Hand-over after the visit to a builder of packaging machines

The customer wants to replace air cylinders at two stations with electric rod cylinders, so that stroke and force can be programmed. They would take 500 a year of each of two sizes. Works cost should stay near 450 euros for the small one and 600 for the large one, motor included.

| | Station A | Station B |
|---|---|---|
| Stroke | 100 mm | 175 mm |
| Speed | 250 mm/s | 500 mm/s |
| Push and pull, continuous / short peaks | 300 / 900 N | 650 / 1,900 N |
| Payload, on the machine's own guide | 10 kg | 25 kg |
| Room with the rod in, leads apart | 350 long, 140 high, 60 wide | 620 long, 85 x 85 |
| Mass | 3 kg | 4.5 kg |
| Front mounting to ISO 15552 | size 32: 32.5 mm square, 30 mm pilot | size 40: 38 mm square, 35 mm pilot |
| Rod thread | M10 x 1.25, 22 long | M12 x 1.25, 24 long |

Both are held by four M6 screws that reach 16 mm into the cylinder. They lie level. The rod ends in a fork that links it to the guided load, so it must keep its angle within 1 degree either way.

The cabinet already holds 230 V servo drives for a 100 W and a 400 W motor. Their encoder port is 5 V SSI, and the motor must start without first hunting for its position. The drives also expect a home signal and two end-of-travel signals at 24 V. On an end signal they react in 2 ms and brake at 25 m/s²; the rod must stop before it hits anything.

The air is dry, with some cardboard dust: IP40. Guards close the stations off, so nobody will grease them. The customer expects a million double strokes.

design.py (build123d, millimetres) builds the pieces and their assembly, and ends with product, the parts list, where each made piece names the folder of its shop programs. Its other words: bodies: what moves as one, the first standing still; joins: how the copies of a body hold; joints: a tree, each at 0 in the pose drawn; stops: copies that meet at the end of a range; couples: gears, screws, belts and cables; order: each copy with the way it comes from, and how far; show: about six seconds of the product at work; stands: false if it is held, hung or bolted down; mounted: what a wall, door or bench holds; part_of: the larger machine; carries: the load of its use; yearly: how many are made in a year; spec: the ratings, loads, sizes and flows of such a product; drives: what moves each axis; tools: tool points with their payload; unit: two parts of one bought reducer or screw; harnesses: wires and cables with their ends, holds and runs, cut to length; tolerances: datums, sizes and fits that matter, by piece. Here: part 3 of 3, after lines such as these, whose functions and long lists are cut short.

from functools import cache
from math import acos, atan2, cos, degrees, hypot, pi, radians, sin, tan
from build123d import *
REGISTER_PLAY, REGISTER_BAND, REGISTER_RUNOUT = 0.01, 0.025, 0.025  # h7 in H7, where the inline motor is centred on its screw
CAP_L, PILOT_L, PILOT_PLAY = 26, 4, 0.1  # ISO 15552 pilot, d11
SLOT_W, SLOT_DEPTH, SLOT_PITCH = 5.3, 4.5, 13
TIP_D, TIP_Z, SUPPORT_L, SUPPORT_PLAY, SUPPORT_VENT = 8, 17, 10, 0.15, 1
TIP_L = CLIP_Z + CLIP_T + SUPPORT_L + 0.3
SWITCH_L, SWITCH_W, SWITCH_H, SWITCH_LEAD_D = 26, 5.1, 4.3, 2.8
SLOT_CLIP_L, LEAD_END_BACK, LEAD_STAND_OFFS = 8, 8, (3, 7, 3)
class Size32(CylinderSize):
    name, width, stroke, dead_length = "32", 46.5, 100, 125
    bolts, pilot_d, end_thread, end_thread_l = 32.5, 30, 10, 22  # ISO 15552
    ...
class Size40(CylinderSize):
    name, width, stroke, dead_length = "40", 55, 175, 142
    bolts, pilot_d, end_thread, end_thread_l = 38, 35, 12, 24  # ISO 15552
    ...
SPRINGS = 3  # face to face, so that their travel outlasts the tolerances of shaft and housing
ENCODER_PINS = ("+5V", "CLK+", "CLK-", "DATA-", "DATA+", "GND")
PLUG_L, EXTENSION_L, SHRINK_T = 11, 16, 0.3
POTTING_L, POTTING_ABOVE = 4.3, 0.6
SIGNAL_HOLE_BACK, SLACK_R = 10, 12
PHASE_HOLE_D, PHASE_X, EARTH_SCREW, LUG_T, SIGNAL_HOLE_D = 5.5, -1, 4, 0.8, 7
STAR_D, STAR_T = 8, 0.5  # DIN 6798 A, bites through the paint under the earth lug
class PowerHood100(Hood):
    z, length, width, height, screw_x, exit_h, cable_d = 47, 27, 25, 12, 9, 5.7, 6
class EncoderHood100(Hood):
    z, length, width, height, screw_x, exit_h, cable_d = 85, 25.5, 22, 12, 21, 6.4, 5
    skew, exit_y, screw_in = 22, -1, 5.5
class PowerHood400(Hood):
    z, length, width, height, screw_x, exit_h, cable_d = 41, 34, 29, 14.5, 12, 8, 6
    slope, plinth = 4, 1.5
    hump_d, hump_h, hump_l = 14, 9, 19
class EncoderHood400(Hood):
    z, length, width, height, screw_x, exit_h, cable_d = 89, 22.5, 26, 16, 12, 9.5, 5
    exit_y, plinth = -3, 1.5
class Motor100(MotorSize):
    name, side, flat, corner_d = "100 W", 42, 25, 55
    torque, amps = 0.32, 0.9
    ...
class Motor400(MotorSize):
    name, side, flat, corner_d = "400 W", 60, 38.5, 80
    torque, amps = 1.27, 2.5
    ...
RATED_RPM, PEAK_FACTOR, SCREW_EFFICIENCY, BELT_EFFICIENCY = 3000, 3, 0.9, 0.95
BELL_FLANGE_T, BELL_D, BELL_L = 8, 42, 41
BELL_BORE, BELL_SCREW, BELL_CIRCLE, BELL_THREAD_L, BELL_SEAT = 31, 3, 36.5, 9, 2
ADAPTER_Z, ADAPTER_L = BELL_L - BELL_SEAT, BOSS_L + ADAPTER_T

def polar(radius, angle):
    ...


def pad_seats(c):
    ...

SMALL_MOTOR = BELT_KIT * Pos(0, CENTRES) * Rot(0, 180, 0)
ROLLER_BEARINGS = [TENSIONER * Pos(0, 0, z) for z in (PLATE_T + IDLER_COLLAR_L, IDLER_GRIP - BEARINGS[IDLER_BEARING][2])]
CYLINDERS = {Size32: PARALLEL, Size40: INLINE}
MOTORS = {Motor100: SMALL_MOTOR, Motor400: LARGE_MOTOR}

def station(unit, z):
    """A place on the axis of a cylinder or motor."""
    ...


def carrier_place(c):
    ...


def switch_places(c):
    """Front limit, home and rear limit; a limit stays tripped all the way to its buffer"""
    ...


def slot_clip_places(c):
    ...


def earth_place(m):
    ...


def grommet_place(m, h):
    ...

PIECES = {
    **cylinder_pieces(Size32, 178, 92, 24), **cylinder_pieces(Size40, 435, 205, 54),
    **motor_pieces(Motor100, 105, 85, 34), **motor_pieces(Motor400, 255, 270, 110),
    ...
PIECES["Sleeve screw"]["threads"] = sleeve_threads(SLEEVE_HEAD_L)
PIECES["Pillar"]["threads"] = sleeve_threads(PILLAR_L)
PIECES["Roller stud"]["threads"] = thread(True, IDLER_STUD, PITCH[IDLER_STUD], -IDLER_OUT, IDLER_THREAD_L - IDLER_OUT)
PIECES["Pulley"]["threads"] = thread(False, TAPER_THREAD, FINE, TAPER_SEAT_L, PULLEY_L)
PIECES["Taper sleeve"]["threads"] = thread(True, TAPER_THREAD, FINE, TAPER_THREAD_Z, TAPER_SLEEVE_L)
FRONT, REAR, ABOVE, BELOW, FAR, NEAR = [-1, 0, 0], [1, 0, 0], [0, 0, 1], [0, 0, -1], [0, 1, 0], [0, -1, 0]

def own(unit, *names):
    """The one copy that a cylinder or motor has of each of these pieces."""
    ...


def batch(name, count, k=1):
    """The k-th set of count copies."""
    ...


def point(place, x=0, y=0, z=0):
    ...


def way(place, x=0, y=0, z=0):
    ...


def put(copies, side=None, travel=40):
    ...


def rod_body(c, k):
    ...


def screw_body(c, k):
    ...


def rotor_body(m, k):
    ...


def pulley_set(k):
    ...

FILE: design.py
def cylinder_joins(c, k):
    return [
        [*own(c, "Wiper", "Front cap"), "snap"], [*own(c, "Rod bush", "Front cap"), "snap"], [*own(c, "Magnet", "Carrier"), "glue"],
        [f"Buffer {c.name}-1", *own(c, "Front cap"), "glue"], [f"Buffer {c.name}-2", *own(c, "Bearing ring"), "glue"],
        # Threads that the reversing torque or the shaking would undo are set with locking compound
        *[[*own(c, *pair), "glue"] for pair in (("Ball nut", "Carrier"), ("Rod", "Carrier"), ("Rod end", "Rod"), ("Locknut", "Ball screw"), ("Bearing ring", "Rear cap"))],
        [f"Breather-{k}", *own(c, "Front cap"), "glue"],
        *[[pad, *own(c, "Carrier"), "press"] for pad in batch("Guide pad", 4, k)],
        *[[clip, *own(c, "Barrel"), "snap"] for clip in batch("Slot clip", 2, k)],
        *[[switch, *own(c, "Barrel"), "clamp"] for switch in batch("Cylinder switch", 3, k)],
    ]


def motor_joins(m, k):
    return [
        [*own(m, "Stator", "Motor housing"), "glue"], [*own(m, "Rotor", "Motor shaft"), "glue"],
        [*own(m, "Shaft seal", "Front shield"), "press"], [*own(m, "Front bearing outer", "Front shield"), "press"],
        [*own(m, "Front bearing inner", "Motor shaft"), "press"], [f"Rear bearing inner-{k}", *own(m, "Motor shaft"), "press"],
        [f"Encoder magnet-{k}", *own(m, "Motor shaft"), "glue"],
        [f"Power grommet-{k}", *own(m, "Power hood"), "snap"], [f"Encoder grommet-{k}", *own(m, "Encoder hood"), "snap"],
        *[[*own(m, f"{kind} potting"), piece, "glue"] for kind in ("Power", "Encoder") for piece in (*own(m, f"{kind} hood"), f"{kind} relief ring-{k}")],
        [f"Phase grommet-{k}", *own(m, "Motor housing"), "press"], [f"Signal grommet-{k}", *own(m, "Encoder cover"), "press"],
    ]


def cylinder_order(c, k):
    n = c.name
    return [
        put(own(c, "Rear cap"), ABOVE),
        put(own(c, "Thrust bearing outer", "Thrust bearing inner"), FRONT),
        put(own(c, "Bearing ring"), FRONT), put(f"Buffer {n}-2", FRONT),
        {"group": f"carrier {n}", "steps": [
            put(own(c, "Carrier")), put(own(c, "Magnet"), REAR),
            *[put(pad, way(carrier_place(c) * seat, z=1), 15) for pad, seat in zip(batch("Guide pad", 4, k), pad_seats(c))]]},
        {"group": f"spindle {n}", "steps": [
            put(own(c, "Ball screw", "Ball nut")), put(f"@carrier {n}", FRONT, c.length),
            put(own(c, "Tip support"), FRONT), put(f"Circlip-{k}", NEAR, 15), put(own(c, "Spacer"), REAR, 70)]},
        put(f"@spindle {n}", FRONT, 70), put(own(c, "Locknut"), REAR), put(own(c, "Rod"), FRONT, c.length), put(own(c, "Rod end"), FRONT),
        put(f"Gasket {n}-2", FRONT, c.length + 40), put(own(c, "Barrel"), FRONT, c.length + 40),
        put(batch("Sleeve screw", 4, 2 * k), REAR, 50),  # all sleeve screws crosswise, to 6 Nm
        {"group": f"front cap {n}", "steps": [
            put(own(c, "Front cap")), put(own(c, "Rod bush"), REAR, 50), put(own(c, "Wiper"), FRONT),
            put(f"Buffer {n}-1", REAR), put(f"Gasket {n}-1", REAR), put(f"Breather-{k}", ABOVE)]},
        put(f"@front cap {n}", FRONT, 100), put(batch("Sleeve screw", 4, 2 * k - 1), FRONT, 50),
        put(own(c, "Jam nut"), FRONT), put(batch("Cylinder switch", 3, k), FAR), put(batch("Slot clip", 2, k), FAR),
    ]


def motor_order(m, k):
    n, nose, tail = m.name, way(MOTORS[m], z=-1), way(MOTORS[m], z=1)
    hoods = [{"group": f"{kind.lower()} hood {n}", "steps": [
        put(own(m, f"{kind} hood")), put(f"{kind} grommet-{k}", way(grommet_place(m, h), z=1), 10), put(f"{kind} relief ring-{k}", BELOW, 20),
        {"put": own(m, f"{kind} potting"), "in_place": "poured"}]}
        for kind, h in (("Power", m.power_hood), ("Encoder", m.encoder_hood))]
    return [
        *hoods,
        {"group": f"front shield {n}", "steps": [
            put(own(m, "Front shield")), put(own(m, "Front bearing inner", "Front bearing outer"), tail), put(own(m, "Bearing circlip"), tail)]},
        {"group": f"rotor {n}", "steps": [
            put(own(m, "Motor shaft")), put(own(m, "Rotor"), tail, 80), put(f"@front shield {n}", nose, 50), put(own(m, "Shaft seal"), nose)]},
        {"group": f"motor {n}", "steps": [
            put(own(m, "Motor housing")), put(own(m, "Stator", "Insulator", "Winding"), nose, 70),
            put(f"Phase grommet-{k}", ABOVE), put(f"Earth washer-{k}", ABOVE), put(f"Earth spring washer-{k}", ABOVE), put(f"Earth screw-{k}", ABOVE),
            put(f"@power hood {n}", ABOVE), put(batch("Hood screw", 2, k), ABOVE),
            put(f"@rotor {n}", nose, 100), put(batch(f"Shield screw {n}", 4), nose),
            put([f"Rear bearing inner-{k}", f"Rear bearing outer-{k}"], tail),
            *[put(spring, tail) for spring in batch("Disc spring", SPRINGS, k)], put(own(m, "Rear shield"), tail),
            put(batch(f"Shield screw {n}", 4, 2)[:m.shield_screws], tail),
            put(f"Encoder magnet-{k}", tail), put(f"Encoder board-{k}", tail), put(batch("Board screw", 3, k), tail),
            # Direct current from U to V and W now pulls the rotor onto a pole, and that angle is stored in the sensor as its zero
            put(own(m, "Encoder cover"), tail), put(batch(f"Tie screw {n}", 4), tail, 60), put(f"Signal grommet-{k}", ABOVE),
            put(f"@encoder hood {n}", ABOVE), put(batch("Encoder hood screw", 2, k), ABOVE)]},
    ]


BELT_KIT_ORDER = [
    put("Belt plate-1", REAR), put(batch("Pillar", 4), REAR), put("@motor 100 W", FRONT),
    *[{"put": [screw], "path": [[-22, 0, 0], [0, side * 20, 0]]} for screw, side in zip(batch("Motor screw 100 W", 4), (-1, 1, 1, -1))],
    *[{"group": f"pulley {k}", "steps": [
        put(f"Pulley-{k}"), put(f"Pulley flange-{2 * k - 1}", FRONT), put(f"Pulley flange-{2 * k}", REAR), put(f"Taper sleeve-{k}", FRONT)]} for k in (1, 2)],
    {"group": "belt drive", "steps": [put("@pulley 1"), {"put": ["Belt-1"], "in_place": "wound"}, put("@pulley 2", BELOW, 30)]},
    put("@belt drive", REAR),
    {"group": "tensioner", "steps": [
        put("Roller-1"), put(["Roller bearing outer-1", "Roller bearing inner-1"], FRONT), put("Roller spacer-1", REAR),
        put(["Roller bearing outer-2", "Roller bearing inner-2"], REAR), put("Roller stud-1", REAR), put("Roller collar-1", FRONT)]},
    put("@tensioner", REAR), put("Roller nut-1", FRONT, 10),
    put("Belt cover-1", REAR), put(batch("Cover screw", 4), REAR), put(batch("Edge screw", 3), NEAR), put(batch("Edge screw", 3, 2), FAR),
]
INLINE_KIT_ORDER = [
    put("Spindle hub-1", REAR), put("Clamp screw-1", ABOVE), put("Spider-1", REAR),
    put("Bell-1", REAR), put(batch("Bell screw", 4), REAR, 60), put("Motor plate-1", REAR), put(batch("Plate screw", 4), REAR),
    {"group": "motor with hub", "steps": [put("@motor 400 W"), put("Motor hub-1", FRONT), put("Clamp screw-2", ABOVE)]},
    put("@motor with hub", REAR, 50), put(batch("Motor screw 400 W", 4), REAR, 130),
]


def stroke_joints(c):
    centre = point(station(c, c.bearing_z))
    return [
        {"name": f"stroke {c.name}", "type": "slide", "on": "frame", "moves": f"rod {c.name}", "at": point(CYLINDERS[c]), "axis": FRONT, "range": [c.rear_stop, c.front_stop]},
        {"name": f"screw {c.name}", "type": "hinge", "on": "frame", "moves": f"screw {c.name}", "at": centre, "axis": REAR},
        {"name": f"tip support {c.name}", "type": "hinge", "on": f"screw {c.name}", "moves": f"tip support {c.name}", "at": point(station(c, TIP_Z + TIP_L - SUPPORT_L / 2)), "axis": REAR},
    ]


def stroke_stops(c):
    return [
        {"joint": f"stroke {c.name}", "at": c.rear_stop, "between": [*own(c, "Ball nut"), f"Buffer {c.name}-2"]},
        {"joint": f"stroke {c.name}", "at": c.front_stop, "between": [*own(c, "Carrier"), f"Buffer {c.name}-1"]},
    ]


def thrust(c, m):
    """Rated push of the rod, in newtons."""
    return int(m.torque * 2000 * pi / c.lead * SCREW_EFFICIENCY * (BELT_EFFICIENCY if c is Size32 else 1))


ACTUATORS = ((Size32, Motor100), (Size40, Motor400))


# ---- Wiring

# The motor leads loop to the far side; the last point of each is the mouth of its plug
LEADS = {
    PowerHood100: [(194, -309, 375), (211, -299, 378), (222, -282, 376), (234, -265, 365), (262, -254, 355)],
    EncoderHood100: [(152, -298, 377), (178, -286, 379), (206, -270, 369), (230, -252, 349), (266, -240, 340)],
    PowerHood400: [(402, 1, 72), (388, 10, 87), (388, 24, 96), (404, 34, 82), (422, 38, 54), (431, 43, 26)],
    EncoderHood400: [(450, -6, 76), (428, -6, 84), (406, 2, 98), (395, 18, 106), (404, 38, 92), (426, 51, 58), (440, 59, 26)],
}
PLUG_WAYS = {Motor100: REAR, Motor400: way(Rot(-165, 15, 0), z=1)}


def motor_lead(m, k, h, kind, plug, cable, cores, length, after):
    """A cable from its plug through a hood's grommet, relief ring and potting, where its jacket ends; cores are (net, colour, amps)."""
    grommet = grommet_place(m, h)
    return {
        "name": f"{kind} lead {m.name}", "after": after,
        "ends": {
            "plug": {"by": plug, "mates": f"{kind} extension {m.name}.socket", "at": LEADS[h][-1], "out": [-v for v in PLUG_WAYS[m]], "fitted_in_place": True},
            "strip": {"by": "strip", "at": point(grommet, z=-POTTING_L), "along": way(grommet, z=-1)}},
        "holds": {"grommet": {"by": f"{kind} grommet-{k}", "at": point(grommet, z=1), "along": way(grommet, z=1), "after": f"@{kind.lower()} hood {m.name}"}},
        "runs": [{"via": ["plug", length, *LEADS[h][-2::-1], "grommet", 1 + POTTING_L, "strip"], "cover": "shrink"}],
        "cables": [{"kind": cable, "d": h.cable_d - 2 * SHRINK_T, "from": "plug", "to": "strip",
                    "cores": [[net, str(pin), str(pin), colour, amps] for pin, (net, colour, amps) in enumerate(cores, 1)]}],
    }


def extension(m, lead):
    """The cable that a motor lead plugs into goes on to the drive; only its start is drawn"""
    plug = lead["ends"]["plug"]
    return {
        "name": lead["name"].replace("lead", "extension"),
        "ends": {
            "socket": {"by": plug["by"], "mates": f"{lead['name']}.plug", "at": plug["at"], "out": PLUG_WAYS[m]},
            "drive": {"by": "open", "at": [p + (PLUG_L + EXTENSION_L) * v for p, v in zip(plug["at"], PLUG_WAYS[m])], "out": plug["out"]}},
        "runs": [["socket", EXTENSION_L, "drive"]],
        "cables": [{**lead["cables"][0], "from": "socket", "to": "drive"}],
    }

def power_leads(m, k, length, phase_l, earth_l):
    cores = [("U", "red", m.amps), ("V", "white", m.amps), ("W", "black", m.amps), ("PE", "green-yellow", 0)]
    lead = motor_lead(m, k, m.power_hood, "Power", "Mini-Fit 2x2", "4x0.75 PTFE cable 600 V", cores, length, f"Earth screw-{k}")
    nose, earth = way(MOTORS[m], z=-1), earth_place(m)
    # The phase wires are the stator's own leads, soldered to the cores and sleeved where the jacket ends
    lead["ends"]["winding"] = {"on": f"Winding {m.name}-1", "by": "lead", "at": point(MOTORS[m], PHASE_X, m.coil_d / 2, m.phase_z), "out": ABOVE, "row": nose, "pitch": 1.4}
    lead["ends"]["earth"] = {"on": f"Earth screw-{k}", "by": f"ring M{EARTH_SCREW}", "at": point(earth, z=STAR_T), "out": way(earth, *polar(-1, m.lug_turn)), "row": ABOVE}
    lead["runs"] += [["strip", phase_l, "winding"], ["strip", earth_l, "earth"]]
    lead["wires"] = [[net, f"strip.{pin}", f"winding.{pin}", f"AWG20 {colour} PTFE", amps] for pin, (net, colour, amps) in enumerate(cores[:3], 1)]
    lead["wires"].append(["PE", "strip.4", "earth.1", "0.75 mm2 green-yellow PTFE", 0])
    return lead, extension(m, lead)


def encoder_leads(m, k, length, inner_l):
    colours = ("red", "green", "yellow", "blue", "white", "black")
    cores = [(net, colour, 0.05 if net in ("GND", "+5V") else 0.02) for net, colour in zip(ENCODER_PINS, colours)]
    lead = motor_lead(m, k, m.encoder_hood, "Encoder", "Mini-Fit 2x4", "6x0.08 screened twisted-pair cable", [*cores, ("SCREEN", "grey", 0)], length, f"Board screw-{3 * k}")
    lead["ends"]["board"] = {"board": f"Encoder board-{k}", "ref": "J1", "fitted_in_place": True}
    # A turn of slack inside the cover lets it be drawn back far enough to reach the board's plug
    slack = [(0, m.stator_d / 2), *[polar(SLACK_R, angle) for angle in (30, -45, -135, 170)]]
    lead["runs"].append(["strip", inner_l, *[point(MOTORS[m], x, y, m.length - SIGNAL_HOLE_BACK) for x, y in slack], "board"])
    lead["wires"] = [[net, f"strip.{pin}", f"board.{pin}", f"AWG28 {colour} PTFE", amps] for pin, (net, colour, amps) in enumerate(cores, 1)]
    return lead, extension(m, lead)


def switch_leads(c, k, lengths):
    """Each switch's own lead runs rearward, leaves its slot ahead of the rear cap and goes on to the drive; drawn as far as the cap"""
    cores = [["+24V", "1", "1", "brown", 0.02], ["0V", "2", "2", "blue", 0.01], ["OUT", "3", "3", "black", 0.01]]
    leads = []
    for switch, place, length, stand_off in zip(batch("Cylinder switch", 3, k), switch_places(c), lengths, LEAD_STAND_OFFS):
        end = [point(station(c, c.length - LEAD_END_BACK))[0], *point(place, z=SLOT_DEPTH + stand_off)[1:]]
        leads.append({
            "name": f"Lead of {switch}", "after": switch,
            "ends": {
                "switch": {"on": switch, "by": "lead", "at": point(place, SWITCH_L / 2, 0, SWITCH_H / 2), "out": REAR},
                "drive": {"by": "open", "at": end, "out": FRONT}},
            "runs": [["switch", length, "drive"]],
            "cables": [{"kind": "3x0.14 cable", "d": SWITCH_LEAD_D, "from": "switch", "to": "drive", "cores": cores}]})
    # The front limit's lead lies straight in its slot, under two clips
    front, (first, second) = leads[0], [{"by": clip, "at": point(place, z=SWITCH_H / 2), "along": REAR, "after": clip}
                                        for clip, place in zip(batch("Slot clip", 2, k), slot_clip_places(c))]
    front["holds"] = {"first": first, "second": second}
    front["runs"] = [["switch", first["at"][0] - front["ends"]["switch"]["at"][0], "first", c.stroke / 2, "second", lengths[0], "drive"]]
    return leads


def register(d, z, male):
    """Limits of a centring diameter d at station z: h7 on a spigot, H7 in a recess."""
    drawn, size = (d - REGISTER_PLAY, [REGISTER_PLAY - REGISTER_BAND, REGISTER_PLAY]) if male else (d, "H7")
    return {"at": [0, 0, z], "d": drawn, "size": size, "position": REGISTER_RUNOUT}


product = {
    "name": "Electromechanical rod cylinders, parallel size 32 and inline size 40",
    "yearly": 500,  # of each of these two builds, assembled to order
    "pieces": PIECES,
    "bodies": {
        "frame": ["Barrel 32-1", "Barrel 40-1"],
        "rod 32": rod_body(Size32, 1),
        "screw 32": screw_body(Size32, 1) + pulley_set(1),
        "rotor 32": rotor_body(Motor100, 1) + pulley_set(2),
        **{f"tip support {c.name}": own(c, "Tip support") for c in CYLINDERS},
        "roller": ["Roller-1", *batch("Roller bearing outer", 2)],
        "rod 40": rod_body(Size40, 2),
        # Screw, coupling and rotor count as one body, though the preloaded spider gives a little
        "screw 40": screw_body(Size40, 2) + ["Spindle hub-1", "Spider-1", "Motor hub-1", *batch("Clamp screw", 2)] + rotor_body(Motor400, 2),
    },
    "joins": [
        *cylinder_joins(Size32, 1), *cylinder_joins(Size40, 2), *motor_joins(Motor100, 1), *motor_joins(Motor400, 2),
        *[[flange, f"Pulley-{k}", "press"] for k in (1, 2) for flange in batch("Pulley flange", 2, k)],
        # Collets, shut by their own thread and not by a cross screw; tightened with 8 Nm they hold 4.5 against 0.96 peak
        ["Taper sleeve-1", "Ball screw 32-1", "clamp"], ["Taper sleeve-2", "Motor shaft 100 W-1", "clamp"],
        *[[outer, "Roller-1", "press"] for outer in batch("Roller bearing outer", 2)],
        ["Roller nut-1", "Roller stud-1", "glue"],  # medium locking compound, which a spanner undoes
        # With class 12.9 screws at 2 Nm, set with locking compound, the hubs hold 12 Nm against 3.8 peak
        ["Spindle hub-1", "Ball screw 40-1", "clamp"], ["Motor hub-1", "Motor shaft 400 W-1", "clamp"],
        ["Clamp screw-1", "Spindle hub-1", "glue"], ["Clamp screw-2", "Motor hub-1", "glue"],
    ],
    "joints": [
        *stroke_joints(Size32), *stroke_joints(Size40),
        {"name": "rotor 32", "type": "hinge", "on": "frame", "moves": "rotor 32", "at": point(SMALL_MOTOR), "axis": REAR},
        {"name": "roller", "type": "hinge", "on": "frame", "moves": "roller", "at": point(ROLLER_BEARINGS[0]), "axis": REAR},
    ],
    "stops": stroke_stops(Size32) + stroke_stops(Size40),
    "couples": [
        *[{"follows": f"screw {c.name}", "drive": f"stroke {c.name}", "ratio": 360 / c.lead, "between": own(c, "Ball screw", "Ball nut"), "unit": True} for c in CYLINDERS],
        {"follows": "rotor 32", "drive": "screw 32", "ratio": 1, "between": ["Pulley-2", "Pulley-1"], "belt": "Belt-1"},
        {"follows": "roller", "drive": "screw 32", "between": ["Roller-1", "Pulley-1"], "belt": "Belt-1", "crossed": True},
    ],
    "drives": [{"joint": f"stroke {c.name}", "by": own(m, "Stator", "Rotor"), "rated": thrust(c, m), "peak": PEAK_FACTOR * thrust(c, m),
                "speed": RATED_RPM / 60 * c.lead, "brake": False} for c, m in ACTUATORS],
    # The payload runs on a guide of its own; the motors have no brake, so the actuators work level
    "tools": [{"on": f"Rod end {c.name}-1", "at": point(station(c, -c.rod_out - c.end_l)), "payload_kg": kg} for c, kg in ((Size32, 10), (Size40, 25))],
    "carries": [{"on": own(c, "Rod end"), "newtons": thrust(c, m), "way": REAR} for c, m in ACTUATORS],
    # Each actuator has a servo drive in the machine's cabinet, which is left out:
    #   220 V three-phase from the drive's output stage -> power lead -> winding; 0.9 A (3 peak) and 2.5 A (9.5 peak); earth to the housing
    #   a 6 A slow fuse lies ahead of each drive, which limits the motor's current and heat; leads and plugs bear 8 A without end
    #   5 V, 0.05 A from the drive's SSI encoder port -> encoder lead -> J1 of the board; clock and data are RS-422 pairs; the screen is earthed at the drive
    #   the encoder is absolute over a turn, so the drive commutates from standstill; the home switch tells it which turn
    #   24 V, 0.06 A from the cabinet's supply -> switch leads; their outputs go to the drive's home and limit inputs
    #   the machine's stop button takes the torque off both drives by their two safe-torque-off inputs
    "harnesses": [
        *power_leads(Motor100, 1, 105, 16, 28), *encoder_leads(Motor100, 1, 153, 95),
        *power_leads(Motor400, 2, 140, 25, 33), *encoder_leads(Motor400, 2, 192, 105),
        *switch_leads(Size32, 1, (58, 98.5, 43)), *switch_leads(Size40, 2, (66.5, 112.5, 57)),
    ],
    "order": [
        *cylinder_order(Size32, 1), *motor_order(Motor100, 1), *BELT_KIT_ORDER,
        *cylinder_order(Size40, 2), *motor_order(Motor400, 2), *INLINE_KIT_ORDER,
    ],
    "show": [
        {"move": {f"stroke {c.name}": c.stroke_start + c.stroke for c in CYLINDERS}, "seconds": 2},
        {"move": {"stroke 32": 30, "stroke 40": 110}, "seconds": 1.2},
        {"move": {"stroke 32": 75, "stroke 40": 50}, "seconds": 1.2},
        {"move": {f"stroke {c.name}": c.stroke_start for c in CYLINDERS}, "seconds": 1.6},
    ],
    "tolerances": {
        "Rear cap 40": {"features": [register(Size40.pilot_d, CAP_L + PILOT_L / 2, True)]},
        "Bell": {"features": [register(Size40.pilot_d, PILOT_L / 2, False), register(BELL_D, BELL_L - BELL_SEAT / 2, True)]},
        "Motor plate": {"features": [register(BELL_D, BELL_SEAT / 2, False), register(Motor400.pilot_d, ADAPTER_L - Motor400.pilot_l / 2, False)]},
        "Front shield 400 W": {"features": [register(Motor400.pilot_d, -Motor400.pilot_l / 2, True)]},
    },
    "stands": False,
    "mounted": ["Front cap 32-1", "Front cap 40-1"],  # by four M6 screws each, into the sleeve screws
    "part_of": "assembly or packaging machine",
    "spec": {
        "grams": 6500,  # an estimate: cylinders 1580 and 2330, motors 600 and 1300, kits 400 and 300
        "volts": 230, "watts": 500, "ip": 40,
        "loads": [{"on": f"Rod end {c.name}-1", "newtons": PEAK_FACTOR * thrust(c, m), "way": side} for c, m in ACTUATORS for side in (FRONT, REAR)],
        "mates": [["Rod end 32-1", "M10x1.25"], ["Rod end 40-1", "M12x1.25"]],
    },
}
